Brass bands keep asking us for a B-flat cornet of our own, the traditional kind with three piston valves and a shepherd's crook bell. These are players who rehearse twice a week and march in the rain, so it has to take spit, sweat, valve oil and knocks for years. We'd sell about 1,000 a year in the middle of the market: cost matters, but not at the expense of the valves.

It must take the standard cornet mouthpiece: shank taper 1:20 on diameter, 10 mm across where it enters, seated over 27 mm. Without the mouthpiece keep it under 375 mm long, for the usual cases, and under 1.25 kg. It plays at A = 440, with room to tune a quarter tone down and a little up. The valves drop the pitch a tone, a semitone, and a tone and a half, each within 10 cents on its own, and the player must be able to correct the sharp combinations while playing. No more than 5 N at the finger. Water has to come out with one hand, without removing anything, and the valves and tuning parts must come apart for cleaning without tools. It should survive 100 N of push on the mouthpiece, 50 N down on it, 50 N sideways on the bell, and 50 N when a tuning part is yanked to its stop.

We have a normal instrument maker's shop: presses, lathes, mills, spinning, tube work, torches, buffing and plating. Around us are foundries, forges, stampers, moulders, sheet cutters and spring makers. One limit: our bender only handles parallel tube, and not much tighter than one and a half diameters on the centre line.

**Design reasoning**

**How much tube B-flat needs**

The fundamental is 116.5 Hz, so in warm breath the horn must act like a tube of 346 / (2 × 116.5) = 1.485 m. The mouthpiece and the bell's flare supply part of that. I lay out 1.32 m of real tube: 174 mm of receiver and mouthpipe, 205 in the front bow, 355 in the main slide and return bow, 82 through the valves and 506 in the tail and bell.

The valve loops follow from the same length. A semitone needs 5.9 per cent, or 88 mm; a tone needs 182 mm; three semitones need 281 mm. I make them 89, 183 and 281 mm. A third loop of 291 mm would bring valves two and three together to 380 of the 386 mm they need, but the third valve would be 10 cents flat on its own, and perhaps 20 on some notes. The brief doesn't allow that. With the exact loop, valves two and three together get 370 mm and need 8 mm of slide. All three need 615 and get 553, and 31 mm of third-slide travel adds the other 62.

**Loops that fit between the fingers**

The valves stand 24.5 mm apart, with 19.5 mm casings. The slides use 12.7 mm tube with an 11.7 mm bore. Bent at our limit of 19 mm radius, a loop's legs would stand 38 mm apart, and every piston and casing would grow by 19 mm. I put the legs 19 mm apart instead. Those crooks have a 9.5 mm radius, so they are pressed in halves and brazed, as are the 8 mm elbows at the first and third valves. The main bow, return bow, front bow and tail knuckle stay within the bender's reach and are bent from drawn tube.

**Pistons without inserts**

A light piston is a thin shell with three formed tubes brazed in. At 3,000 pistons a year that means 9,000 formed tubes, and brazing heat in the part that must be roundest. I turn the piston from nickel silver bar, hollow both ends and ball-mill three 11.2 mm windways. It costs weight: about 70 g moves with each button.

The stroke is 16 mm. Two windway mouths lie one stroke apart above each other, so it must exceed the height of a mouth, which the windways' slant stretches beyond 11.2 mm. The pistons are ground to 16.87 mm and the casings honed to 16.9, for 0.018 to 0.038 mm of clearance within their tolerances. Only oil seals that gap, so the casings are honed after brazing.

**A spring kept out of the water**

A spring under the piston would fit, but it would sit where water collects, and the piston would still need a key against turning. I put it above, in a slotted barrel soldered to the piston. A brass guide passes through the slots into notches in the casing; it carries the spring and keeps the ports in line. Its lugs are 3 and 4 mm wide, so the piston goes in only one way. The extra height goes into a baluster turned in one piece with the casing.

The spring is 0.55 mm stainless wire on an 8.75 mm mean diameter, with nine working coils: 70,000 × 0.55⁴ / (8 × 8.75³ × 9) = 0.133 N/mm. From 43 mm free it is squeezed to 27.5 at rest and 11.5 when pressed, so it gives 2.1 to 4.2 N. Solid height is 6.1 mm. Felts stop both ends of the stroke.

**A taper we can't bend**

The bore should widen from the 8.65 mm end of the mouthpiece seat. A cone all round the front bow would be smoother, but would need two more press tools and two long seams. I keep the cone in a straight, seamed mouthpipe, from 8.65 to 9.95 mm over 147 mm. A parallel 12 mm bow with an 11 mm bore follows, then a turned reducer up to 11.7. The step at the bow is a compromise in tuning.

The bell has the same problem on a larger scale. A one-piece bell would have to be bent as a tapered tube. Mine is a crook of two pressed halves, a seamed cone and a spun flare, brazed in flush laps. The walls are 0.5 mm in the crook and 0.6 beyond. The rim is rolled over a 1.6 mm wire.

Two braces hold the bell to the casings. Straight on the 0.6 mm wall, even 12 mm flanges would bring it to yield at about 50 N on the bell. So each brace stands on a curved plate of the same sheet, 24 mm long and 22 to 27 mm round the bell. That doubles the metal under the flange, and the plate's edge is at least 91 mm long against the flange's 38. Spread evenly, the load on each millimetre of thin wall falls to 38 / 91 = 0.42 of what it was.

**Slides for the left hand**

Legs are nickel silver, ground to 12.75 mm; the brass outer tubes are honed to 12.78. Grease seals the fit and holds the setting. The main slide moves 40 mm. The first carries a thumb saddle and the third a finger ring. On the third slide the upper moving tube is the outer one, which lets the ring sit close to the casings.

A knob on the third slide meets a stop screw after 31 mm. At 50 N, 12 mm above its post, the 3.2 mm pin sees 600 / 3.22 = 186 MPa. The thread's 3.14 mm root, half a millimetre inside the post, sees 625 / 3.04, or about 205. Half-hard C360 bar typically yields near 310. The screw has a knurled head, so fingers can back it off.

Water keys sit on the front bow and the third crook, each with a 3 mm drain, a cork pad and a torsion spring.

**Holding the mouthpiece end**

With only the braces to the casings, 50 N down on the receiver would act 108.5 mm from the nearest one. The mouthpipe there would see 5,425 / 36.5 = 149 MPa, too much for brass softened by seam-brazing. A cast bronze stay from the bell to the receiver takes that load close to its source.

**Materials, making and buying**

Apart from the slide legs, tubes and sheet parts are cartridge brass. Caps, one-piece braces, knobs and the receiver are free-cutting brass, turned from bar. The ring, saddle, hook, stay and key levers are investment-cast phosphor bronze, because their curves would waste bar. The stems are anodised aluminium, to save moving weight. Outer brass and bronze surfaces are silver plated against sweat, with sliding faces masked. We buy tube, bar, sheet, wire, felt and cork as stock; no piece depends on a catalogue part.

**Order of assembly**

Braze the valve block first, then solder on the fixed slide tubes, return bow, leadpipe and receiver in a jig. Braze the bell together, solder its two plates to it, then solder it on with its braces and stay. Build each slide with its legs in the tubes they will run in, so that they stay parallel. Polish, plate and hone. Fit the valves, caps and buttons, grease the slides, then fit the stop screw and water keys.

**Check against the brief**

- Mouthpiece seat: met, 1:20 from 10 mm over 27 mm.
- Length: met, 337 mm against 375.
- Mass: not shown yet. The estimate is about 1.13 kg and the limit 1.25, which is close; weigh the first one.
- Pitch and tuning range: to be tested. With the slide 10 mm out at A = 440, the other 30 mm add 60 mm, about 69 cents down; pushing home gives about 23 up.
- Valve intervals: to be tested, on length within 2 cents. The third needs 281 mm and gets 281, but some of its notes may still be 10 cents flat, which is the limit.
- Correction while playing: first and third slides move under the hand; to be tested on all three valves together, where the third slide just reaches at the end of its 31 mm: 553 + 62 = 615 mm.
- Finger force: met with the cornet upright, at 4.2 N of spring less 0.7 N of weight, or 3.5 N. Upside down it is 4.9 N, which leaves almost nothing for friction: to be tested.
- Water: two one-handed keys; drain time to be tested.
- Cleaning without tools: met. The caps and stop screw turn by hand, then the valves lift out and all four slides pull off.
- Mouthpiece loads: to be tested on the soldered body.
- Bell, 50 N sideways: to be tested. I estimate that without the plates the thin wall under the bell braces would start to yield at about that load. The plates give a margin only as far as they spread the load evenly, and they may deaden the bell a little.
- Yank to the stop: screw met, at about 205 MPa where typical bar yields near 310; soldered knob and post to be tested.
- Years of spit, sweat, oil and knocks: not shown. Valve wear and dents need trials, and spit can leach zinc from the 0.5 mm mouthpipe. If a soak test shows that, it must be made of 85/15 brass.
- Cost: not costed; shop hours and suppliers' prices must be added up before release.

Two more weak spots stay open. The open notes may spread by about 47 cents, so the bores of the mouthpipe, bow and bell must be recalculated and changed before we release the drawings. The second slide has only 15 mm of engagement; try its grip and seal on the first cornet.

design.py (build123d, millimetres) builds the pieces and their assembly, and ends with product, the parts list, where each made piece names the folder of its shop programs. Its other words: bodies: what moves as one, the first standing still; joins: how the copies of a body hold; joints: a tree, each at 0 in the pose drawn; stops: copies that meet at the end of a range; springs: their two ends; order: each copy with the way it comes from, and how far; show: about six seconds of the product at work; stands: false if it is held, hung or bolted down; comes_out: pulls right out; yearly: how many are made in a year; spec: the ratings, loads, sizes and flows of such a product; tolerances: datums, sizes and fits that matter, by piece. Part 1 of 2:

FILE: design.py
"""Cornet in B-flat: three top-sprung piston valves, four slides, two water keys, shepherd's crook bell."""
from math import acos, asin, atan2, ceil, cos, degrees, hypot, pi, radians, sin, sqrt, tan

from build123d import *

# Tuned to A = 440 Hz with the main slide about 10 mm out; the valve loops add 183, 89 and 281 mm.

# Tubing. A run is a list of straights and (angle, radius) bends.
TUBE_D, WALL = 12.7, 0.5
BORE = TUBE_D - 2 * WALL
BEND_R = 19  # the tightest bend of this tube
OUTER_D, OUTER_WALL, SLIDE_BORE, LEG_D = 13.5, 0.4, 12.78, 12.75  # the honed, greased fit seals a slide and keeps it where it is set
FERRULE_D, FERRULE_BORE, FERRULE_BEAD, BEAD_W, FERRULE_L, SLEEVE_L = 13.75, 12.8, 14.3, 1.3, 15, 7
TUBE_RING_D, TUBE_RING_BORE = (14, 14.5), 13.6  # the beads on the ends of the outer tubes
LAP, END_GAP, BUTT, PLAY = 3, 0.5, 0.2, 0.05  # soldered lap, room at a leg's free end, at a butt and for solder
LEAD_IN, CUT_WALL = 0.3, 0.8  # chamfer of legs, pistons and sockets; wall of the balusters and of the reducer's socket

# Valve block: first valve at +x
PITCH = 24.5
VALVE_X = {1: PITCH, 2: 0, 3: -PITCH}
CASING_D, CASING_BORE, CASING_Z = 19.5, 16.9, 12
BALUSTER_Z, BALUSTER_TOP, BEAD_D = 83.5, 130.5, 20.7
BALUSTER_BORE, BORE_TOP, MOUTH_Z = CASING_D - 2 * CUT_WALL, 97, 98  # a cone between the two bores gathers the piston
FINE, THREAD_L, THREAD_DEPTH, RELIEF = 0.5, 3.3, 0.3, 0.9  # pitch, length, depth and relief of the cap threads
BOTTOM_THREAD, TOP_THREAD = 19, 20
LOW, MID, HIGH = 47, 54.5, 66  # port heights
SPACER_Z = (28, 74)
NEAR_Y, COPE_D, KNUCKLE_TIP, KNUCKLE_L = -1.5, 17.25, 3.5, 16  # links and third knuckles are straight and off centre
FIRST_ANGLE, SECOND_ANGLE, INLET_ANGLE = 75, 82, 90  # headings of the far ports
TAIL_HEADING, TAIL_LEG, BELL_SPLAY = -24, 8, 2.5
TAIL_KNUCKLE = [TAIL_LEG - KNUCKLE_TIP, (BELL_SPLAY - TAIL_HEADING, BEND_R), LAP]
LEFT, RIGHT = (180, -NEAR_Y), (0, NEAR_Y)  # a port's heading and offset
PORTS = {1: ((TAIL_HEADING, NEAR_Y), LEFT, (FIRST_ANGLE, 0)),  # low port, mid port, loop
         2: (LEFT, RIGHT, (SECOND_ANGLE, 0)), 3: (RIGHT, (INLET_ANGLE, 0), LEFT)}

# Pistons and their springs
STROKE = 16
PISTON_D, PISTON_Z, PISTON_TOP, HOLLOW_D, SKIRT_L, SEAT_L = 16.87, 36, 91, 15.25, 4.3, 1.5
WINDWAY_D = 11.2
KNEES = {1: ((0, 0.2, 2.5), (1.1, 0.4, 15.8), (0.1, 0.3, 30.5)),  # x, y and height above the low port
         2: ((0.6, -0.1, 2), (-0.8, 0.6, 15.7), (0.5, -0.1, 30.5)), 3: ((0, 0.3, 0.5), (0, -0.7, 15.5), (0, 0.3, 30.6))}
POCKET_HEADING, POCKET_Z, POCKET_D, POCKET_R = {1: 260, 2: 270, 3: 320}, 85.5, 15.1, 2.6  # the half-round hollow over the top windway
# A flute on the blind side joins the hollows, and vents and drains the spring chamber; on the first piston it winds between the ports
FLUTE_W, FLUTE_DEPTH, FLUTE_Z, FLUTE_HEADING = 1.5, 1.2, 39, {1: 258, 2: 270, 3: 270}
FLUTES = {1: (-1.3, [(36, 6.8), *[(-72 * (-1) ** k, 6.8) for k in range(5)], (36, 6.8)]), 2: (0, [48]), 3: (0, [48])}  # its start aside, and its run
BARREL_D, BARREL_BORE, BARREL_TOP, SLOT_TOP, STEM_THREAD, BOSS_L = 12.3, 10.5, 127.5, 114.5, 11, 4.5
BARREL_Z = PISTON_TOP - SEAT_L
GUIDE_Z, GUIDE_T, GUIDE_D, LUGS, LUG_PLAY, LUG_ROOT, LUG_RELIEF = 94, 1.5, 10, (3, 4), 0.1, 4.4, 2.5
GUIDE_SPAN = BALUSTER_BORE - LUG_PLAY
SPRING_D, SPRING_WIRE, SPRING_COILS, SPRING_FREE = 9.3, 0.55, 11, 43
SPRING_Z, SPRING_TOP = GUIDE_Z + GUIDE_T, BARREL_TOP - BOSS_L
STEM_D, COLLAR_D, STEM_HOLE, FELT_D, FELT_T, FELT_WELL = 5, 14.5, 6, 13.5, 1.5, 13
COLLAR_TOP = BALUSTER_TOP - FELT_T
TOP_CAP_D, ROOF = 22, 1

# Buttons and bottom caps
BUTTON_Z = BALUSTER_TOP + ROOF + FELT_T + STROKE
BUTTON_D, BUTTON_RIM, BUTTON_H, STUD_D, STUD_L = 16.5, (0.8, 3.5), 5.5, 3, 5
CAP_D, CAP_RIM_D, VENT_D, CAP_DEPTH = 20, 21.5, 4.5, THREAD_L + RELIEF
ROPE_PITCH, ROPE_DEPTH, ROPE_TIP = 1.7, 0.3, 0.4  # rope knurl of the rims: 90 degree grooves that slant at 45 degrees
CAP_FLOOR = {1: 5, 2: 1.5, 3: 12}

# Slides. Crooks and elbows are tighter than tube bends: two pressed halves, brazed
# Their ends are sized on a mandrel to their sockets before fitting; drawn and made at that size
CROOK_R, ELBOW_R, ELBOW_LEG, ELBOW_TIP = (HIGH - LOW) / 2, 8, 9, 5.5
CROOK = [LAP - BUTT, (180, CROOK_R), LAP - BUTT]
(ELBOW_X, FIRST_Y), (INLET_X, INLET_Y) = [  # where the elbows behind the first and third valves end
    (PITCH + ELBOW_LEG * cos(a) + ELBOW_R * sin(a), ELBOW_LEG * sin(a) + ELBOW_R * (1 - cos(a))) for a in map(radians, (FIRST_ANGLE, INLET_ANGLE))]
KNUCKLE_X = PITCH + KNUCKLE_L
THIRD_X, THIRD_JOINT_X, THIRD_BRACE_X, THIRD_TRAVEL = -149.5, -109, -119.5, 31
FIRST_X, KNOB_ANGLE = 91.5, 60
SECOND_X, SECOND_STOP, SECOND_FLOOR = 29.5, 26, 10.5  # from the casing's axis to the second crook, and to its tubes' mouth and floor
MAIN_X, MAIN_Y, MAIN_Z, MAIN_R, MAIN_BRACE_RISE = 61.5, 41, 27, 28.5, 8
MAIN_TOP, REDUCER_X = MAIN_Z + 2 * MAIN_R, -INLET_X - 2 * LAP
MAIN_BOW = [FERRULE_L / 2, (180, MAIN_R), FERRULE_L / 2]
RETURN_R = hypot(MAIN_Y - INLET_Y, MAIN_TOP - MID) / 2  # the bow from the main slide to the third valve
RETURN_BOW = [SLEEVE_L - LAP, (180, RETURN_R), SLEEVE_L - LAP]
OUTERS = {"third top": -THIRD_X - KNUCKLE_X + LAP - FERRULE_L, "third low": -THIRD_JOINT_X - KNUCKLE_X + LAP, "short": THIRD_JOINT_X - THIRD_X,
          "first": FIRST_X - ELBOW_X - SLEEVE_L, "main": MAIN_X - FERRULE_L - REDUCER_X}
LEGS = {"third": -THIRD_X - LAP - KNUCKLE_X - END_GAP, "first": FIRST_X - 2 * LAP - ELBOW_X - END_GAP,
        "main": MAIN_X - FERRULE_L / 2 - REDUCER_X - LAP - END_GAP}

# Leadpipe. The bore widens from the venturi through the conical mouthpipe, at the start of the bow, and at the reducer's mouth.
# The bow is one size of tube, lapped over the mouthpipe behind the third valve
LEAD_D, LEAD_LEAN, LEAD_X, LEAD_R, LEAD_TURN, LEAD_END_X = 12, 13, -75.5, (40, 47.5), 60, -31
REDUCER_L, REDUCER_SOCKET, REDUCER_D = 10, 5, LEAD_D + PLAY + 2 * CUT_WALL
RECEIVER_X, RECEIVER_L, RECEIVER_D, RECEIVER_RING = 84, 53, 13, 42
SHANK_D, SHANK_L, SHANK_TAPER = 10, 27, 1 / 20  # seat of the standard cornet mouthpiece shank
VENTURI, RECEIVER_SOCKET = SHANK_D - SHANK_L * SHANK_TAPER, RECEIVER_L - SHANK_L
VENTURI_X = RECEIVER_X + RECEIVER_SOCKET
MOUTHPIPE_D, MOUTHPIPE_L = (VENTURI + 2 * WALL, LEAD_D - 2 * WALL - PLAY), VENTURI_X - LEAD_END_X + 2 * LAP
MOUTHPIPE_TAPER = (MOUTHPIPE_D[1] - MOUTHPIPE_D[0]) / MOUTHPIPE_L
LEAD_SPAN = sum(LEAD_R) + (LEAD_R[1] - LEAD_R[0]) * cos(radians(LEAD_TURN))
LEAD_TOP_X = LEAD_X + (LEAD_R[1] - LEAD_R[0]) * sin(radians(LEAD_TURN))
LEADPIPE = [REDUCER_X - REDUCER_L + REDUCER_SOCKET - LEAD_X, *zip((LEAD_TURN, 180 - LEAD_TURN), LEAD_R), LEAD_END_X - LEAD_TOP_X]
LEAD_Y, LEAD_Z = MAIN_Y - LEAD_SPAN * sin(radians(LEAD_LEAN)), MAIN_Z + LEAD_SPAN * cos(radians(LEAD_LEAN))

# Bell. A crook of two pressed halves, a seamed stem and a spun flare are brazed in flush half laps
BELL_LEAN, BELL_WALL, RIM_WIRE = 15, 0.6, 1.6
THROAT_D, FLARE_D, BELL_STEM_L = 16.5, 27.5, 172
THROAT_SOCKET, FLARE_SOCKET, FLARE_LAP = 16, 26.9, 2.2
BELL_STEM_ENDS, BELL_SPIGOTS = (BUTT - LAP, BELL_STEM_L + FLARE_LAP - BUTT), (THROAT_SOCKET - PLAY, FLARE_SOCKET - PLAY)
BELL_CONE = degrees(atan2(FLARE_D - THROAT_D, 2 * BELL_STEM_L))
BELL_CROOK = [FERRULE_L - LAP - BUTT, (-41, 28), 8, (128, 38), (91.2, 55), LAP]
FLARE = [LAP, (7, 240), (15, 137), (38.3, 64.5), 2.2]
RIM_CURL = (250, RIM_WIRE / 2 + 0.02)

# Braces: distance between the axes, the two seats, slope and turn of the second seat, the two flanges, waist
MAIN_BRACE_ANGLE = degrees(atan2(MAIN_BRACE_RISE, MAIN_Y))
BRACES = {"spacer": (PITCH, CASING_D, CASING_D, (0, 0), (8, 8), 6),
          "slide": (HIGH - LOW, OUTER_D, OUTER_D, (0, 0), (8, 8), 5),
          "main": (hypot(MAIN_Y, MAIN_BRACE_RISE), OUTER_D, CASING_D, (-MAIN_BRACE_ANGLE, 90), (8, 8), 5.5),
          **{kind: (LEAD_Y, CASING_D, ceil((MOUTHPIPE_D[0] + (VENTURI_X - x) * MOUTHPIPE_TAPER) / PLAY + 1) * PLAY, (0, 90), (9, 8), 5.5)
             for kind, x in (("rear lead", PITCH), ("front lead", -PITCH))}}
BELL_FLANGES, BELL_WAIST = (10, 12), 8  # the two braces behind the bell
# The plates under them, of the bell's sheet: length, where their long edges are cut, and height with the solder
BELL_PLATE_L, BELL_PLATE_EDGE, BELL_PLATE_RISE = 24, 5, BELL_WALL + PLAY / 2
LONG_BRACE_X, ROD_D, SOCKET_D, SOCKET_FOOT, SOCKET_L, SOCKET_DEPTH = -72, 4, 6, 8.5, 9, 5
LONG_SPAN = hypot(MAIN_Y - NEAR_Y, LOW - MAIN_Z)
RODS = {"long": LONG_SPAN - (OUTER_D + LEAD_D) / 2 - 2 * (SOCKET_L - SOCKET_DEPTH), "main": 2 * MAIN_R - FERRULE_D - 2 * (SOCKET_L - SOCKET_DEPTH)}
STAY_X, STAY_D, STAY_FLANGES, STAY_HEEL = (64, 93), 3.5, (20, 30), 6  # its ends and flanges on the bell and the receiver

# Grips, knobs and the third slide's stop
RING_X, RING_D, THUMB_X, HOOK_X = -70, 26.5, 53, -62
GRIP_T, GRIP_W, FOOT_L, FOOT_W, FOOT_TOP, FOOT_T = 2.6, 6.5, 20, 7.5, 1.2, 1.7
THUMB = [(83, 11.8), 16, (-20, 10)]
HOOK = [14, (170, 10.5)]
KNOB_D, KNOB_NECK, KNOB_H = 5.5, 4, 5.5
STOP_X, STOP_Y, POST_D, POST_L, POST_Z = -96.5, 8.5, 12, 11, 43  # the post lies behind the lower tube
STOP_THREAD, STOP_PIN, STOP_L, STOP_HEAD, STOP_HEAD_L = 4, 3.2, 25, 8.5, 4.5

# Water keys: radius of the bow, tube, angle of the saddle on the bow, angle from there to the nipple
KEYS = {"slide": (CROOK_R, TUBE_D, 196, 46), "lead": (LEAD_R[0], LEAD_D, 219, 18.5)}
PIVOT_H, SADDLE_D, SADDLE_FOOT, SADDLE_TOP, SLOT_DEPTH, LEVER_W, LEVER_T, HUB_D = 9.5, 7.5, 10, 3, 3.4, 3, 2.8, 5
TAIL_ANGLE, TAIL_L, PADDLE = 190, 21, (14, 7, 1.6)
NIPPLE_D, NIPPLE_FOOT, NIPPLE_H, DRAIN_D, LIP_D, LIP_H = 5.5, 7, 3.7, 3, 3.6, 0.4
PAD_D, PAD_T, PAD_SUNK, CUP_D, CUP_H = 7.5, 2, 0.5, 9, 1.9
PAD_Z = NIPPLE_H - 0.2  # the spring presses the nipple's lip into the cork
PIN_D, PIN_HOLE, PIN_THREAD_L, ARBOR_D, ARBOR_L, PIN_HEAD, PIN_HEAD_L, PIN_SLOT = 2, 2.1, 2.4, 2.7, 6.5, 4.5, 1.8, 0.6
COIL_WIRE, COIL_R, COIL_PITCH, COIL_TURNS, COIL_PRELOAD, COIL_Z, COIL_BEND = 1, 2.1, 1.1, 4, 26, 4.5, 2
COIL_ON_SADDLE, COIL_ON_TAIL = 6.5, 8
FORK = LEVER_W + 0.3

ON_FLOOR = (Align.CENTER, Align.CENTER, Align.MIN)
X, Y, Z = Vector(1, 0, 0), Vector(0, 1, 0), Vector(0, 0, 1)


def polar(length, angle):
    return (X * length).rotate(Axis.Z, angle)


def frame(origin, z, x):
    return Plane(origin, x_dir=x, z_dir=z).location


def path(run, start=(0, 0), heading=0):
    """The centre line of a run, in the XY plane."""
    at, way = Vector(start), polar(1, heading)
    with BuildLine() as line:
        for move in run:
            edge = JernArc(at, way, move[1], move[0]) if isinstance(move, tuple) else Line(at, at + way * move)
            at, way = edge @ 1, edge % 1
    return line.wire()


def across(line, t=0):
    """The plane square to a centre line, with its y along Z."""
    return Plane(line @ t, x_dir=Z.cross(line % t), z_dir=line % t)


def turned(*outline):
    """An outline of (diameter, z) or (diameter, z, corner radius), revolved about Z."""
    with BuildPart() as part:
        with BuildSketch(Plane.XZ) as sketch:
            Polygon(*[(d / 2, z) for d, z, *_ in outline], align=None)
            for d, z, radius in [corner for corner in outline if len(corner) == 3]:
                fillet(sketch.vertices().sort_by_distance((d / 2, z))[0], radius)
        revolve(axis=Axis.Z)
    return part.part


def bead(d, top, z, width):
    rise = (top - d) / 2
    return [(d, z), (top, z + rise, 0.6), (top, z + width - rise, 0.6), (d, z + width)]


def seat(d, at, slope=0, turn=0):
    """The tube that a foot is hollowed for, as its diameter and the plane across it: along X unless sloped or turned."""
    return d, Plane(at, z_dir=X.rotate(Axis.Y, slope).rotate(Axis.Z, turn))


def under(d):
    return seat(d, (0, 0, -d / 2))


def sag(d, foot):
    return d / 2 - sqrt(d * d - foot * foot) / 2


def coped(blank, *seats):
    with BuildPart() as part:
        add(blank)
        for d, plane in seats:
            with BuildSketch(plane):
                Circle(d / 2)
            extrude(amount=FOOT_L, both=True, mode=Mode.SUBTRACT)
    return part.part


# ---------------------------------------------------------------- valves
def port(side, z):
    """The plane in a casing's axis from which a port leads outward."""
    heading, offset = side
    return Plane(polar(offset, heading + 90) + Z * z, x_dir=Z, z_dir=polar(1, heading))


def casing_ports(n):
    low, mid, loop = PORTS[n]
    return [port(low, LOW), port(mid, MID), port(loop, LOW), port(loop, HIGH)]


def casing_blank():
    """In one piece with its baluster, and threaded for a cap at each end."""
    root, neck = BOTTOM_THREAD - 2 * THREAD_DEPTH, CASING_Z + CAP_DEPTH
    top_root, top_neck = TOP_THREAD - 2 * THREAD_DEPTH, BALUSTER_TOP - CAP_DEPTH
    return turned((CASING_BORE, CASING_Z), (root, CASING_Z), (BOTTOM_THREAD, CASING_Z + THREAD_DEPTH), (BOTTOM_THREAD, neck - RELIEF - THREAD_DEPTH),
                  (root, neck - RELIEF), (root, neck), (BEAD_D, neck, 0.4), (BEAD_D, neck + 1.2, 0.6), (CASING_D, neck + 1.8),
                  *bead(CASING_D, BEAD_D, BALUSTER_Z, 2.8), *bead(CASING_D, BEAD_D, BALUSTER_Z + 3.4, 2), *bead(CASING_D, BEAD_D, BALUSTER_Z + 5.8, 2),
                  (CASING_D, top_neck - RELIEF - 0.1), (top_root, top_neck - RELIEF), (top_root, top_neck - THREAD_DEPTH), (TOP_THREAD, top_neck),
                  (TOP_THREAD, BALUSTER_TOP - THREAD_DEPTH), (top_root, BALUSTER_TOP), (BALUSTER_BORE, BALUSTER_TOP), (BALUSTER_BORE, MOUTH_Z), (CASING_BORE, BORE_TOP))


def notch_outline():
    """Room for the guide's two lugs; they differ, so that a piston goes in one way only."""
    with BuildSketch() as sketch:
        for side, lug in zip((1, -1), LUGS):
            with Locations((side * CASING_D / 2, 0)):
                Rectangle(CASING_D, lug + LUG_PLAY)
        Circle(BALUSTER_BORE / 2, mode=Mode.INTERSECT)
    return sketch.sketch


def make_casing(n):
    with BuildPart() as part:
        add(casing_blank())
        with BuildSketch(*casing_ports(n)):
            Circle((TUBE_D + PLAY) / 2)
        extrude(amount=CASING_D, mode=Mode.SUBTRACT)
        with BuildSketch(Plane.XY.offset(GUIDE_Z)):
            add(notch_outline())
        extrude(amount=MOUTH_Z - GUIDE_Z, mode=Mode.SUBTRACT)
    return part.part


def windways(n):
    """Mouth, knee, mouth: straight through, then into and out of the loop."""
    low, mid, loop = PORTS[n]
    ends = [((low, LOW), (mid, MID)), ((low, LOW + STROKE), (loop, LOW + STROKE)), ((mid, MID + STROKE), (loop, HIGH + STROKE))]
    mouth = lambda side, z: port(side, z).from_local_coords((0, 0, sqrt((PISTON_D / 2) ** 2 - side[1] ** 2)))
    return [(mouth(*a), Vector(knee) + Z * LOW, mouth(*b)) for (a, b), knee in zip(ends, KNEES[n])]


def piston_blank(stock=0):
    d, end = PISTON_D + 2 * stock, PISTON_D - 2 * LEAD_IN
    return turned((0, PISTON_Z + SKIRT_L), (HOLLOW_D, PISTON_Z + SKIRT_L), (HOLLOW_D, PISTON_Z), (end, PISTON_Z), (d, PISTON_Z + LEAD_IN + stock),
                  (d, PISTON_TOP - LEAD_IN - stock), (end, PISTON_TOP), (HOLLOW_D, PISTON_TOP), (HOLLOW_D, BARREL_Z), (0, BARREL_Z))


def pocket_outline(n):
    with BuildSketch() as sketch:
        with BuildLine():
            arc = CenterArc((0, 0), POCKET_D / 2, -90, 180)
            Line(arc @ 1, arc @ 0)
        make_face()
        fillet(sketch.vertices(), POCKET_R)
    return sketch.sketch.rotate(Axis.Z, POCKET_HEADING[n])


def flute_line(n):
    """Seen from outside, x along the piston."""
    aside, run = FLUTES[n]
    return path(run, (FLUTE_Z, aside))


def make_piston(n):
    with BuildPart() as part:
        add(piston_blank())
        with BuildSketch(Plane.XY.offset(POCKET_Z)):
            add(pocket_outline(n))
        extrude(amount=BARREL_Z - POCKET_Z, mode=Mode.SUBTRACT)
        with BuildSketch(Plane(polar(PISTON_D / 2 - FLUTE_DEPTH, FLUTE_HEADING[n]), x_dir=Z, z_dir=polar(1, FLUTE_HEADING[n]))):
            SlotArc(flute_line(n), FLUTE_W)
        extrude(amount=FLUTE_DEPTH, mode=Mode.SUBTRACT)
        for a, knee, b in windways(n):
            with BuildLine() as line:
                Polyline(a * 2 - knee, knee, b * 2 - knee)
            with BuildSketch(Plane(a * 2 - knee, x_dir=(a - knee).cross(b - knee), z_dir=knee - a)):
                Circle(WINDWAY_D / 2)
            sweep(path=line.wire(), transition=Transition.ROUND, mode=Mode.SUBTRACT)
    return part.part


def barrel_blank():
    floor, flange = SPRING_TOP - 1.5, HOLLOW_D - PLAY
    return turned((BARREL_BORE, BARREL_Z), (flange, BARREL_Z), (flange, PISTON_TOP), (BARREL_D, PISTON_TOP), (BARREL_D, BARREL_TOP),
                  (STEM_THREAD, BARREL_TOP), (STEM_THREAD, floor), (BARREL_BORE, floor))


def make_spring_barrel():
    with BuildPart() as part:
        add(barrel_blank())
        for side, lug in zip((1, -1), LUGS):
            with BuildSketch(Plane.YZ):
                with Locations((0, PISTON_TOP)):
                    SlotOverall(2 * (SLOT_TOP - PISTON_TOP), lug + LUG_PLAY, rotation=90)
            extrude(amount=side * BARREL_D, mode=Mode.SUBTRACT)
    return part.part


def guide_outline(stock=0):
    with BuildSketch() as sketch:
        Circle(GUIDE_D / 2)
        for side, lug in zip((1, -1), LUGS):
            with Locations((side * GUIDE_SPAN / 2, 0)):
                Rectangle(GUIDE_SPAN, lug + 2 * stock)
        Circle(GUIDE_SPAN / 2 + stock, mode=Mode.INTERSECT)
        Circle(VENT_D / 2, mode=Mode.SUBTRACT)
    return sketch.sketch


def make_valve_guide():
    """The flanks of its lugs keep the ports in line."""
    with BuildPart() as part:
        with BuildSketch():
            add(guide_outline())
            for side, lug in zip((1, -1), LUGS):
                with Locations(*[(side * (LUG_ROOT + GUIDE_D / 2), flank * (lug + LUG_RELIEF) / 2) for flank in (1, -1)]):
                    SlotCenterToCenter(GUIDE_D, LUG_RELIEF, mode=Mode.SUBTRACT)
        extrude(amount=GUIDE_T)
    return part.part


def make_tube(d, bore, length):
    with BuildPart() as part:
        with BuildSketch():
            Circle(d / 2)
            Circle(bore / 2, mode=Mode.SUBTRACT)
        extrude(amount=length)
    return part.part

def make_valve_spring():
    return make_tube(SPRING_D, SPRING_D - 2 * SPRING_WIRE, SPRING_TOP - SPRING_Z)


def make_felt():
    return make_tube(FELT_D, STEM_HOLE, FELT_T)

def make_stem():
    root, tapped, drilled, core = STEM_THREAD - 0.7, BUTTON_Z - STUD_L - 1, BUTTON_Z - STUD_L - 3, STUD_D - FINE
    return turned((0, SPRING_TOP), (root, SPRING_TOP), (STEM_THREAD, SPRING_TOP + 0.35), (STEM_THREAD, BARREL_TOP - RELIEF - 0.35),
                  (root, BARREL_TOP - RELIEF), (root, BARREL_TOP), (COLLAR_D, BARREL_TOP), (COLLAR_D, COLLAR_TOP), (STEM_D, COLLAR_TOP),
                  (STEM_D, BUTTON_Z), (STUD_D, BUTTON_Z), (STUD_D, tapped), (core, tapped), (core, drilled), (0, drilled - 0.3 * core))


def rope(d):
    """The number of grooves round a rim, and their lead."""
    count = 4 * round(pi * d / ROPE_PITCH / 4)
    return count, round(count * ROPE_PITCH)


def roped(blank, d, low, high):
    count, lead = rope(d)
    with BuildPart() as groove:
        with BuildSketch(Plane((d / 2 - ROPE_DEPTH, 0, low - 1), x_dir=Z, z_dir=Y)):
            Polygon((-ROPE_TIP / 2, 0), (ROPE_TIP / 2, 0), (ROPE_TIP / 2 + 0.5, 0.5), (-ROPE_TIP / 2 - 0.5, 0.5), align=None)
        sweep(path=Edge.make_helix(lead, high - low + 2, d / 2, (0, 0, low - 1)), is_frenet=True)
    with BuildPart() as part:
        add(blank)
        with PolarLocations(0, count):
            add(groove.part, mode=Mode.SUBTRACT)
    return part.part


BUTTON_ROPE, TOP_ROPE, BOTTOM_ROPE = (BUTTON_D, *BUTTON_RIM), (TOP_CAP_D, -CAP_DEPTH, ROOF / 2), (CAP_RIM_D, 0, CAP_DEPTH)


def button_blank():
    root, (low, high) = STUD_D - 0.7, BUTTON_RIM
    return turned((0, -STUD_L), (root, -STUD_L), (STUD_D, 0.35 - STUD_L), (STUD_D, -RELIEF - 0.35), (root, -RELIEF), (root, 0),
                  (FELT_D - 1, 0), (FELT_D - 1, low), (BUTTON_D, low, 0.4), (BUTTON_D, high, 0.4), (BUTTON_D - 2, high),
                  (BUTTON_D - 3, BUTTON_H, 1), (0, BUTTON_H))


def make_button():
    return roped(button_blank(), *BUTTON_ROPE)


def cap_socket(thread, way):
    """The inside of a cap from its mouth to its floor at z = 0: thread, then relief."""
    return [(thread, way * CAP_DEPTH), (thread, way * RELIEF), (thread + 0.2, way * RELIEF), (thread + 0.2, 0)]


def top_cap_blank():
    return turned(*cap_socket(TOP_THREAD, -1), (STEM_HOLE, 0), (STEM_HOLE, ROOF), (FELT_WELL, ROOF), (FELT_WELL, 2 * ROOF), (TOP_CAP_D - 4, 2 * ROOF),
                  (TOP_CAP_D, ROOF / 2, 0.6), (TOP_CAP_D, -CAP_DEPTH, 0.3))


def make_top_cap():
    # A well in the top grips the felt
    return roped(top_cap_blank(), *TOP_ROPE)


def bottom_cap_blank(n):
    floor = -CAP_FLOOR[n]
    return turned(*cap_socket(BOTTOM_THREAD, 1), (VENT_D, 0), (VENT_D, floor), (CAP_D, floor, 0.6), (CAP_D, -0.5), (CAP_RIM_D, 0.25, 0.6), (CAP_RIM_D, CAP_DEPTH, 0.4))


def make_bottom_cap(n):
    """The three differ in weight."""
    return roped(bottom_cap_blank(n), *BOTTOM_ROPE)


def make_knuckle(length, casings=(0,)):
    """A tube along X, hollowed to the bore of each casing that it enters."""
    with BuildPart() as part:
        with BuildSketch(Plane.YZ.offset(KNUCKLE_TIP)):
            with Locations((NEAR_Y, 0)):
                Circle(TUBE_D / 2)
                Circle(TUBE_D / 2 - WALL, mode=Mode.SUBTRACT)
        extrude(amount=length - KNUCKLE_TIP * len(casings))
        with Locations(*[(x, 0) for x in casings]):
            Cylinder(COPE_D / 2, 2 * TUBE_D, mode=Mode.SUBTRACT)
    return part.part


TAIL_LINE = path(TAIL_KNUCKLE, (KNUCKLE_TIP, NEAR_Y))


def make_tail_knuckle():
    return coped(swept(TAIL_LINE, TUBE_D, WALL), (COPE_D, Plane.XY))


# ---------------------------------------------------------------- tubing
def make_outer(kind):
    return make_tube(OUTER_D, SLIDE_BORE, OUTERS[kind])


def leg_outline(kind):
    """The sliding skin of a leg, chamfered at both ends."""
    tip, length = LEG_D - 2 * LEAD_IN, LEGS[kind]
    return [(tip, 0), (LEG_D, LEAD_IN), (LEG_D, length - LEAD_IN), (tip, length)]


def make_leg(kind):
    return turned((BORE, 0), *leg_outline(kind), (BORE, LEGS[kind]))


def second_outer_blank(slide_bore=SLIDE_BORE):
    step = CASING_D / 2 + PLAY
    return turned((BORE, ELBOW_TIP), (TUBE_D, ELBOW_TIP), (TUBE_D, step), (OUTER_D, step + (OUTER_D - TUBE_D) / 2), (OUTER_D, SECOND_STOP),
                  (slide_bore, SECOND_STOP), (slide_bore, SECOND_FLOOR), (BORE, SECOND_FLOOR))


def make_second_outer():
    # In one piece with its knuckle, so that the short leg slides in right up to the casing
    return coped(second_outer_blank(), seat(COPE_D, (0, 0, 0)))


def make_second_leg(d=LEG_D):
    # In one piece with the socket for the crook
    tip, floor = SECOND_FLOOR + END_GAP, SECOND_X - LAP
    return turned((BORE, tip), (d - 2 * LEAD_IN, tip), (d, tip + LEAD_IN), (d, SECOND_STOP), (FERRULE_BEAD, SECOND_STOP, 0.3), (FERRULE_BEAD, SECOND_X, 0.3),
                  (FERRULE_BORE, SECOND_X), (FERRULE_BORE, floor), (BORE, floor))


def make_ferrule(length):
    return turned((FERRULE_BORE, 0), *bead(FERRULE_D, FERRULE_BEAD, 0, BEAD_W), *bead(FERRULE_D, FERRULE_BEAD, length - BEAD_W, BEAD_W), (FERRULE_BORE, length))


def make_tube_ring():
    return turned((TUBE_RING_BORE, 0), *bead(*TUBE_RING_D, 0, BEAD_W), (TUBE_RING_BORE, BEAD_W))


def swept(line, d, wall=0):
    with BuildPart() as part:
        with BuildSketch(across(line)):
            Circle(d / 2)
            if wall:
                Circle(d / 2 - wall, mode=Mode.SUBTRACT)
        sweep(path=line)
    return part.part


def bow_line(run):
    """A half turn about the origin, its legs toward -X."""
    return path(run, (-run[0], -run[1][1]))


def make_bow(run):
    return swept(bow_line(run), TUBE_D, WALL)


def make_crook_half():
    with BuildPart() as part:
        add(make_bow(CROOK))
        split(bisect_by=Plane.XY)
    return part.part


def drain(kind, side=1):
    """The plane at the centre line of a bow from which its drain hole leads outward."""
    radius, _, saddle, step = KEYS[kind]
    way = polar(1, side * (saddle + step - 180))
    return Plane(way * radius, z_dir=way)


def make_drain_half(side):
    with BuildPart() as part:
        add(make_crook_half())
        with BuildSketch(drain("slide", side)):
            Circle(DRAIN_D / 2)
        extrude(amount=TUBE_D, mode=Mode.SUBTRACT)
    return part.part


def elbow_line(angle, side):
    return path([ELBOW_LEG - ELBOW_TIP, (-angle * side, ELBOW_R), LAP - BUTT], (ELBOW_TIP, 0))


def make_elbow_half(angle, side):
    with BuildPart() as part:
        add(swept(elbow_line(angle, side), TUBE_D, WALL))
        Cylinder(COPE_D / 2, 2 * TUBE_D, mode=Mode.SUBTRACT)
        split(bisect_by=Plane.XY)
    return part.part


def make_mouthpipe():
    (small, large), length = MOUTHPIPE_D, MOUTHPIPE_L
    return turned((small - 2 * WALL, 0), (small, 0), (large, length), (large - 2 * WALL, length))


def make_leadpipe():
    with BuildPart() as part:
        add(swept(path(LEADPIPE, (-LEADPIPE[0], -LEAD_R[0])), LEAD_D, WALL))
        with BuildSketch(drain("lead", -1)):
            Circle(DRAIN_D / 2)
        extrude(amount=LEAD_D, mode=Mode.SUBTRACT)
    return part.part


def make_reducer():
    """The leadpipe's bore runs on through the spigot, whose mouth opens to the bore of the slides."""
    socket, narrow, end = LEAD_D + PLAY, LEAD_D - 2 * WALL, REDUCER_L + LAP
    return turned((socket, LEAD_IN), (socket + 2 * LEAD_IN, 0), *bead(REDUCER_D, FERRULE_BEAD, 0, 1.5), (REDUCER_D, REDUCER_L), (TUBE_D, REDUCER_L),
                  (TUBE_D, end), (BORE, end), (narrow, end - (BORE - narrow) / 2), (narrow, REDUCER_SOCKET), (socket, REDUCER_SOCKET))


def receiver_socket():
    """Diameters and depths of the taper that takes the mouthpipe."""
    floor = MOUTHPIPE_D[0] + 2 * PLAY
    mouth = floor + RECEIVER_SOCKET * MOUTHPIPE_TAPER
    return [(mouth + 2 * LEAD_IN, 0), (mouth, LEAD_IN), (floor, RECEIVER_SOCKET), (VENTURI, RECEIVER_SOCKET)]


def make_receiver():
    ring = RECEIVER_D + 0.8
    return turned(*receiver_socket()[::-1], *bead(RECEIVER_D - 0.5, RECEIVER_D + 0.3, 0, 2.5), (RECEIVER_D, 3), *bead(RECEIVER_D, ring, RECEIVER_RING, 1.6),
                  (RECEIVER_D, RECEIVER_L - 3), (ring, RECEIVER_L - 2.6), (ring, RECEIVER_L, 0.5), (SHANK_D, RECEIVER_L))


# ---------------------------------------------------------------- bell
def crook_body(wall, side):
    """Half of the solid crook, less a wall: it widens from the tail to the bell's throat."""
    line, count = path(BELL_CROOK), 40
    with BuildPart() as part:
        for t in [k / count for k in range(count + 1)]:
            with BuildSketch(across(line, t)):
                Circle((TUBE_D + (THROAT_D - TUBE_D) * t * t) / 2 - wall)
                split(bisect_by=Plane.XZ.offset(side * bool(wall)), keep=Keep.BOTTOM if side > 0 else Keep.TOP)
        loft()
    return part.part


def make_bell_crook(side):
    with BuildPart() as part:
        add(crook_body(0, side))
        add(crook_body(WALL, side), mode=Mode.SUBTRACT)
        with BuildSketch(across(path(BELL_CROOK), 1)):
            Circle(THROAT_SOCKET / 2)
        extrude(amount=-LAP, mode=Mode.SUBTRACT)
    return part.part


def stem_d(z):
    return THROAT_D + (FLARE_D - THROAT_D) * z / BELL_STEM_L


def make_bell_stem():
    """A cone with a spigot at each end."""
    (start, end), (small, large) = BELL_STEM_ENDS, BELL_SPIGOTS
    return turned((stem_d(start) - 2 * BELL_WALL, start), (small, start), (small, 0), (THROAT_D, 0),
                  (FLARE_D, BELL_STEM_L), (large, BELL_STEM_L), (large, end), (stem_d(end) - 2 * BELL_WALL, end))


def flare_line(wall, rim):
    """The flare in section, x along the axis: its outside, or a wall further in; rim: the last move."""
    run = [(m[0], m[1] + wall) if isinstance(m, tuple) else m for m in [*FLARE, rim]]
    return path(run, (0, FLARE_D / 2 - wall), BELL_CONE)


def make_bell(rim=RIM_CURL):
    """The flare: a socket takes the stem, and the rim is rolled back over its wire."""
    outside, inside = flare_line(0, rim), flare_line(BELL_WALL, rim)
    with BuildPart() as part:
        with BuildSketch(Plane.ZX):
            with BuildLine():
                add([outside, inside])
                Line(outside @ 0, inside @ 0)
                Line(outside @ 1, inside @ 1)
            make_face()
        revolve(axis=Axis.Z)
        Cylinder(FLARE_SOCKET / 2, 2 * FLARE_LAP, mode=Mode.SUBTRACT)
    return part.part


RIM = flare_line(0, RIM_CURL).order_edges()[-1].arc_center


def make_rim_wire():
    # The hoop inside the rim's bead
    with BuildPart() as part:
        Torus(RIM.Y, RIM_WIRE / 2)
    return part.part


TAIL_PORT = Location((PITCH, 0, LOW), (0, 0, TAIL_HEADING))
TAIL_END = TAIL_PORT * Location(TAIL_LINE @ 1, (0, 0, BELL_SPLAY - TAIL_HEADING))
BELL_PLANE = Plane(TAIL_END * Location((BUTT, 0), (90 + BELL_LEAN, 0, 0)))
THROAT = Plane(BELL_PLANE.location * across(path(BELL_CROOK), 1).location)
FLARE_START = THROAT.offset(BELL_STEM_L)
BELL_PLATES = frame(THROAT.origin, THROAT.z_dir, THROAT.z_dir.cross(Y).cross(THROAT.z_dir))  # x toward the casings


def bell_seat(x, toward, rise=0):
    """Where the bell's wall, or a plate that rises from it, faces a point, near x: the point on it, the outward way, and the seat that a foot has there."""
    along = (x - THROAT.origin.X) / THROAT.z_dir.X
    centre, d = THROAT.origin + THROAT.z_dir * along, ceil(4 * (stem_d(along) + 2 * rise) + 1) / 4
    out = THROAT.z_dir.cross(toward - centre).cross(THROAT.z_dir).normalized()
    wall = centre + out * (stem_d(along) / 2 + rise + 2 * PLAY)
    return wall, out, (d, Plane(wall - out * d / 2, z_dir=-THROAT.z_dir - out * tan(radians(BELL_CONE))))


def make_bell_plate(x):
    """Curved to the bell's cone, to spread the load of the brace at x."""
    middle = (x - THROAT.origin.X) / THROAT.z_dir.X
    low, high = middle - BELL_PLATE_L / 2, middle + BELL_PLATE_L / 2
    with BuildPart() as part:
        add(turned((stem_d(low) + PLAY, low), (stem_d(low) + 2 * BELL_PLATE_RISE, low),
                   (stem_d(high) + 2 * BELL_PLATE_RISE, high), (stem_d(high) + PLAY, high)))
        split(bisect_by=Plane.YZ.offset(BELL_PLATE_EDGE))
    return part.part


def slant(way):
    return degrees(atan2(way.Y, way.X))


def bell_brace(x):
    """The sizes and the place of a brace from a baluster to the bell."""
    level = THROAT.origin + THROAT.z_dir * (x - THROAT.origin.X) / THROAT.z_dir.X
    *_, (d, plane) = bell_seat(x, level + Y, BELL_PLATE_RISE)
    way = plane.z_dir
    centre = plane.origin + way * (x - plane.origin.X) / way.X
    return (-centre.Y, CASING_D, d, (degrees(asin(way.Y)), slant(Vector(way.Z, -way.X))), BELL_FLANGES, BELL_WAIST), frame((x, 0, centre.Z), -Y, Z)


(BRACES["front bell"], FRONT_BELL_BRACE), (BRACES["rear bell"], REAR_BELL_BRACE) = bell_brace(-PITCH), bell_brace(PITCH)
TAIL_BRACE = (TAIL_END * Pos(FERRULE_L / 2 - LAP, 0)).position
BRACES["tail"] = (FIRST_Y - TAIL_BRACE.Y, OUTER_D, FERRULE_D, (BELL_SPLAY, 0), (6, 6), 4)

# The stay starts on the bell; its y points to the receiver.
STAY_START, _, (STAY_SEAT_D, STAY_SEAT) = bell_seat(STAY_X[0], Vector(STAY_X[0], LEAD_Y, LEAD_Z))
STAY_WAY = Vector(STAY_START.X, LEAD_Y, LEAD_Z) - STAY_START
STAY = Plane(STAY_START, x_dir=X, z_dir=X.cross(STAY_WAY))
STAY_END = Vector(STAY_X[1] - STAY_START.X, STAY_WAY.length - RECEIVER_D / 2)
STAY_FEET = [Vector(STAY_HEEL - STAY_FLANGES[0] / 2, 0), STAY_END + X * (STAY_FLANGES[1] / 2 - STAY_HEEL)]


# ---------------------------------------------------------------- braces and grips
def brace_blank(kind):
    span, first, second, (slope, _), (near, far), waist = BRACES[kind]
    lean = far / 2 * abs(tan(radians(slope)))
    start, low = first / 2 - sag(first, near) - 0.3, first / 2 + 0.5
    high, end = span - second / 2 - 0.5 - lean, span - second / 2 + sag(second, far) + 0.3 + lean
    return turned((0, start), (near, start), (near, low), (waist, low + (near - waist) / 2, 0.8), (waist, high - (far - waist) / 2, 0.8), (far, high), (far, end), (0, end))


def brace_seats(kind):
    span, first, second, turn, *_ = BRACES[kind]
    return [seat(first, (0, 0, 0)), seat(second, (0, 0, span), *turn)]


def make_brace(kind):
    return coped(brace_blank(kind), *brace_seats(kind))


def foot(d, top, tube):
    """The start of an outline that stands on a tube at z = 0: a flange d across that narrows to top."""
    return [(0, -sag(tube, d) - 0.3), (d, -sag(tube, d) - 0.3), (d, 0.5), (top, 0.5 + (d - top) / 2, 0.5)]


def socket_blank(tube):
    bore, floor = ROD_D + 2 * PLAY, SOCKET_L - SOCKET_DEPTH
    return turned(*foot(SOCKET_FOOT, SOCKET_D, tube), (SOCKET_D, SOCKET_L, 0.5), (bore, SOCKET_L), (bore, floor), (0, floor))


def make_socket(tube):
    return coped(socket_blank(tube), under(tube))


def make_rod(kind):
    with BuildPart() as part:
        Cylinder(ROD_D / 2, RODS[kind], align=ON_FLOOR)
    return part.part


def stay_blank():
    """A slanted rod between two oval flanges."""
    with BuildPart() as part:
        with BuildSketch(Plane(-Y * 0.2, z_dir=STAY_END + Y * 0.4)):
            Circle(STAY_D / 2)
        extrude(amount=(STAY_END + Y * 0.4).length)
        for centre, length, way in zip(STAY_FEET, STAY_FLANGES, (-Y, Y)):
            with BuildSketch(Plane(centre - way * FOOT_TOP, x_dir=X, z_dir=way)):
                Ellipse(length / 2, FOOT_W / 2)
            extrude(amount=FOOT_TOP + FOOT_T)
    return part.part


def stay_seats():
    on_bell = Plane(STAY.location.inverse() * STAY_SEAT.location)
    return [(STAY_SEAT_D, on_bell.offset(STAY_FEET[0].X)), seat(RECEIVER_D, STAY_FEET[1] + Y * RECEIVER_D / 2)]


def make_bell_stay():
    return coped(stay_blank(), *stay_seats())


def knob_blank():
    return turned(*foot(KNOB_D, KNOB_NECK, OUTER_D), (KNOB_NECK, 2), (KNOB_D, 2.75), (KNOB_D, KNOB_H, 0.8), (0, KNOB_H))


def make_knob():
    return coped(knob_blank(), under(OUTER_D))


def grip_blank(line):
    """A round-edged strip along a line, on an oval foot."""
    with BuildPart() as part:
        with BuildSketch(across(line)):
            SlotOverall(GRIP_W, GRIP_T, rotation=90)
        sweep(path=line)
        with BuildSketch(Plane.XZ.offset(-FOOT_TOP)):
            Ellipse(FOOT_L / 2, FOOT_W / 2)
        extrude(amount=FOOT_TOP + FOOT_T)
    return part.part


def grip_seat(tube):
    return seat(tube, (0, -tube / 2))


GRIP_Y, RING_R, THUMB_ARM = GRIP_T / 2 + 0.2, (RING_D - GRIP_T) / 2, path(THUMB)
RING_LINE = path([(360, RING_R)], (0, GRIP_Y + 2 * RING_R), 180)
THUMB_LINE = path([*THUMB[:0:-1], (2 * THUMB[0][0], THUMB[0][1]), *THUMB[1:]], (-(THUMB_ARM @ 1).X, GRIP_Y + (THUMB_ARM @ 1).Y), -slant(THUMB_ARM % 1))

HOOK_LINE = path(HOOK, (-FOOT_L / 4, GRIP_Y))


def make_finger_ring():
    return coped(grip_blank(RING_LINE), grip_seat(OUTER_D))


def make_thumb_saddle():
    return coped(grip_blank(THUMB_LINE), grip_seat(OUTER_D))


def make_finger_hook():
    return coped(grip_blank(HOOK_LINE), grip_seat(LEAD_D))


POST_SEAT = seat(OUTER_D, (0, NEAR_Y - STOP_Y, LOW - POST_Z))


def stop_post_blank():
    return turned((STOP_THREAD, 0), (POST_D, 0, 0.4), (POST_D, POST_L, 0.4), (STOP_THREAD, POST_L))


def make_stop_post():
    # The nut that carries the stop screw behind the third slide
    return coped(stop_post_blank(), POST_SEAT)

def make_stop_screw():
    """With a knurled head."""
    return turned((0, -STOP_HEAD_L), (STOP_HEAD - 1.6, -STOP_HEAD_L), (STOP_HEAD, 0.8 - STOP_HEAD_L), (STOP_HEAD, 0, 0.5), (STOP_PIN, 0), (STOP_PIN, 1.3), (STOP_THREAD, 1.8),
                  (STOP_THREAD, POST_L - 0.5), (STOP_PIN, POST_L), (STOP_PIN, STOP_L, 0.5), (0, STOP_L))


# ---------------------------------------------------------------- water keys: the pivot is Z, the tube lies toward -Y
def nipple_plane(kind):
    radius, tube, _, step = KEYS[kind]
    outside, way = radius + tube / 2, polar(1, 90 - step)
    return Plane(-Y * (PIVOT_H + outside) + way * outside, x_dir=polar(1, -step), z_dir=way)


def make_key_lever(kind):
    cup = nipple_plane(kind).offset(PAD_Z + PAD_T - PAD_SUNK)
    length, width, thick = PADDLE
    with BuildPart() as part:
        with BuildSketch():
            with BuildLine(mode=Mode.PRIVATE) as arm:
                TangentArc((0, 0), cup.from_local_coords((0.8 - CUP_D / 2, 0, CUP_H / 2 + 0.3)), tangent=polar(1, TAIL_ANGLE - 175))
            SlotArc(arm.wire(), LEVER_T)
            SlotCenterPoint(polar(TAIL_L / 4, TAIL_ANGLE), (0, 0), LEVER_T)
            Circle(HUB_D / 2)
        extrude(amount=LEVER_W / 2, both=True)
        with BuildSketch(Plane(polar(TAIL_L - length / 2, TAIL_ANGLE), x_dir=polar(1, TAIL_ANGLE), z_dir=polar(1, TAIL_ANGLE + 90))):
            Ellipse(length / 2, width / 2)
        extrude(amount=thick / 2, both=True)
        add(turned((0, 0), (CUP_D, 0), (CUP_D, CUP_H, 1.2), (0, CUP_H + 0.8)).moved(cup.location))
        with BuildSketch(cup.offset(PAD_SUNK)):
            Circle(PAD_D / 2 + PLAY)
        extrude(amount=-PAD_T, mode=Mode.SUBTRACT)
        Cylinder(PIN_HOLE / 2, 2 * LEVER_W, mode=Mode.SUBTRACT)
    return part.part


def make_pad():
    with BuildPart() as part:
        Cylinder(PAD_D / 2, PAD_T, align=ON_FLOOR)
    return part.part


def on_bow(blank, kind):
    """Hollows a foot to the outside of its bow."""
    radius, tube, *_ = KEYS[kind]
    with BuildPart() as part:
        add(blank)
        with Locations((0, 0, -radius - tube / 2)):
            Torus(radius, tube / 2, rotation=(90, 0, 0), mode=Mode.SUBTRACT)
    return part.part


def nipple_blank(kind):
    _, *flange = foot(NIPPLE_FOOT, NIPPLE_D, KEYS[kind][1])
    return turned((DRAIN_D, flange[0][1]), *flange, (NIPPLE_D, NIPPLE_H - LIP_H), (LIP_D + 2 * LIP_H, NIPPLE_H - LIP_H), (LIP_D, NIPPLE_H), (DRAIN_D, NIPPLE_H))


def make_nipple(kind):
    return on_bow(nipple_blank(kind), kind)


def saddle_blank(kind):
    return turned(*foot(SADDLE_FOOT, SADDLE_D, KEYS[kind][1]), (SADDLE_D, PIVOT_H + SADDLE_TOP, 1.2), (0, PIVOT_H + SADDLE_TOP))


def make_key_saddle(kind):
    """A forked post; the floor of the fork stops the lever's tail."""
    with BuildPart() as part:
        add(on_bow(saddle_blank(kind), kind))
        with Locations((0, 0, PIVOT_H - SLOT_DEPTH)):
            Box(2 * SADDLE_D, FORK, PIVOT_H, align=ON_FLOOR, mode=Mode.SUBTRACT)
        for d, way in ((PIN_D, -1), (PIN_HOLE, 1)):
            with BuildSketch(Plane.XZ):
                with Locations((0, PIVOT_H)):
                    Circle(d / 2)
            extrude(amount=way * SADDLE_D, mode=Mode.SUBTRACT)
    return part.part


def key_screw_blank():
    tip, top = SADDLE_D, -ARBOR_L - PIN_HEAD_L
    return turned((0, tip), (PIN_D - 0.5, tip), (PIN_D, tip - 0.25), (PIN_D, 0), (ARBOR_D, 0), (ARBOR_D, -ARBOR_L), (PIN_HEAD, -ARBOR_L),
                  (PIN_HEAD, top + 0.4), (PIN_HEAD - 0.8, top), (0, top))


def make_key_screw():
    """The lever turns on its shank and the spring sits on its arbor, which seats on the saddle."""
    with BuildPart() as part:
        add(key_screw_blank())
        with Locations((0, 0, -ARBOR_L - PIN_HEAD_L)):
            Box(2 * PIN_HEAD, PIN_SLOT, PIN_HEAD_L, mode=Mode.SUBTRACT)
    return part.part


def coil_leg(tip, hand):
    """Where the leg to this hook leaves the coil: the angle on the coil, and the point."""
    angle = slant(tip) % 360 + hand * degrees(acos(COIL_R / tip.length))
    return angle, polar(COIL_R, angle)


SADDLE_HOOK = Vector(-(SADDLE_D + COIL_WIRE) / 2, -COIL_ON_SADDLE)
TAIL_HOOK = Vector(COIL_ON_TAIL, (LEVER_T + COIL_WIRE) / 2).rotate(Axis.Z, TAIL_ANGLE)
(COIL_FROM, COIL_START), (COIL_TO, COIL_END) = coil_leg(SADDLE_HOOK, 1), coil_leg(TAIL_HOOK, -1)
COIL_ANGLE = 360 * COIL_TURNS + (COIL_TO - COIL_FROM) % 360
COIL_L, HOOK_TIP = COIL_PITCH * COIL_ANGLE / 360, LEVER_W / 2


def make_key_spring():
    wall = COIL_WIRE + PLAY
    with BuildPart() as part:
        add(make_tube(2 * COIL_R + wall, 2 * COIL_R - wall, COIL_L + wall).moved(Pos(0, 0, COIL_Z - wall / 2)))
        for hook, leg, z in ((SADDLE_HOOK, COIL_START, COIL_Z), (TAIL_HOOK, COIL_END, COIL_Z + COIL_L)):
            with BuildLine() as line:
                FilletPolyline(hook - Z * HOOK_TIP, hook + Z * z, leg + Z * z, radius=COIL_BEND)
            with BuildSketch(Plane(hook - Z * HOOK_TIP)):
                Circle(COIL_WIRE / 2)
            sweep(path=line.wire())
    return part.part


# ---------------------------------------------------------------- places
def along_x(x, y, z, way=1):
    return frame((x, y, z), X * way, Z)


def upright(x, y, z):
    return frame((x, y, z), -Y, X)


def on_crook(angle):
    """A foot on the outside of a valve crook."""
    return frame(polar(CROOK_R + TUBE_D / 2, angle), polar(1, angle), polar(1, angle + 90))


CROOK_Z = (LOW + HIGH) / 2
OVER = Rot(180, 0, 0)
FIRST_CROOK, THIRD_CROOK = upright(FIRST_X, FIRST_Y, CROOK_Z), upright(THIRD_X, NEAR_Y, CROOK_Z)
SECOND_CROOK = frame(polar(SECOND_X, SECOND_ANGLE) + Z * CROOK_Z, polar(1, SECOND_ANGLE - 90), polar(1, SECOND_ANGLE))
SECOND_PORTS = [port(PORTS[2][2], z).location for z in (LOW, HIGH)]
RETURN = frame((-INLET_X - SLEEVE_L, (MAIN_Y + INLET_Y) / 2, (MAIN_TOP + MID) / 2), (0, MAIN_TOP - MID, INLET_Y - MAIN_Y), -X)
LEAD_BOW = upright(LEAD_X, MAIN_Y, MAIN_Z) * Rot(LEAD_LEAN, 0, 0) * Pos(0, LEAD_R[0])
FIRST_WAY, SECOND_WAY = polar(1, FIRST_ANGLE), polar(1, SECOND_ANGLE)
ELBOWS, INLET = [frame((PITCH, 0, z), Z, FIRST_WAY) for z in (LOW, HIGH)], frame((-PITCH, 0, MID), -Z, polar(1, 180 - INLET_ANGLE))
MAIN_BRACES = [frame((PITCH, MAIN_Y, z), (0, -MAIN_Y, side * MAIN_BRACE_RISE), X * side) for z, side in ((MAIN_Z, 1), (MAIN_TOP, -1))]
LONG_WAY = Vector(0, MAIN_Y - NEAR_Y, MAIN_Z - LOW).normalized()
LONG_BRACE = frame((LONG_BRACE_X, NEAR_Y, LOW), LONG_WAY, X)
MAIN_BRACE = frame((MAIN_X - FERRULE_L / 2, MAIN_Y, MAIN_Z), Z, X)
PIVOTS = {kind: bow * Rot(0, 0, KEYS[kind][2] - 90) * Pos(0, KEYS[kind][0] + KEYS[kind][1] / 2 + PIVOT_H) * Rot(0, 180, 0)
          for kind, bow in (("slide", THIRD_CROOK), ("lead", LEAD_BOW))}
SADDLE = Location((0, -PIVOT_H), (-90, 0, 0))
LUG_X = STOP_X + THIRD_TRAVEL + (STOP_PIN + KNOB_D) / 2  # a knob behind the third slide meets the stop screw
KEY_TRAVEL = 270 - TAIL_ANGLE - degrees(atan2(SADDLE_D / 2, SLOT_DEPTH) + asin(LEVER_T / 2 / hypot(SADDLE_D / 2, SLOT_DEPTH)))

if __name__ == "__main__":
    valves = [Pos(x, 0, 0) for x in VALVE_X.values()]
    barrel, guide, spring, stem = make_spring_barrel(), make_valve_guide(), make_valve_spring(), make_stem()
    felt, button, top_cap, spacer, knob = make_felt(), make_button(), make_top_cap(), make_brace("spacer"), make_knob()
    knuckle, link, crook = make_knuckle(KNUCKLE_L), make_knuckle(PITCH, (0, PITCH)), make_crook_half()
    elbow_top, elbow_bottom = make_elbow_half(FIRST_ANGLE, 1), make_elbow_half(FIRST_ANGLE, -1)
    ferrule, sleeve, tube_ring, socket = make_ferrule(FERRULE_L), make_ferrule(SLEEVE_L), make_tube_ring(), make_socket(FERRULE_D)
    outer, leg = {k: make_outer(k) for k in OUTERS}, {k: make_leg(k) for k in LEGS}
    second_outer, second_leg, main_brace = make_second_outer(), make_second_leg(), make_brace("main")
    pad, key_screw, key_spring = make_pad(), make_key_screw(), make_key_spring()
    assembly = Compound(children=[
        valves[0] * make_casing(1),  # First casing-1
        valves[1] * make_casing(2),  # Second casing-1
        valves[2] * make_casing(3),  # Third casing-1
        *[frame((x, 0, z), X, Z) * spacer for x in (0, -PITCH) for z in SPACER_Z],  # Spacer
        *[Pos(x, 0, z) * link for x, z in ((0, MID), (-PITCH, LOW))],  # Valve link
        TAIL_PORT * make_tail_knuckle(),  # Tail knuckle-1
        *[Location((-PITCH, 0, z), (0, 180, 0)) * knuckle for z in (LOW, HIGH)],  # Knuckle
        *[place * elbow_top for place in ELBOWS],  # Elbow right half
        *[place * OVER * elbow_bottom for place in ELBOWS],  # Elbow left half
        INLET * make_elbow_half(INLET_ANGLE, 1),  # Inlet right half-1
        INLET * OVER * make_elbow_half(INLET_ANGLE, -1),  # Inlet left half-1
        valves[0] * make_piston(1),  # First piston-1
        valves[1] * make_piston(2),  # Second piston-1
        valves[2] * make_piston(3),  # Third piston-1
        *[v * barrel for v in valves],  # Spring barrel
        *[v * Pos(0, 0, GUIDE_Z) * guide for v in valves],  # Valve guide
        *[v * Pos(0, 0, SPRING_Z) * spring for v in valves],  # Valve spring
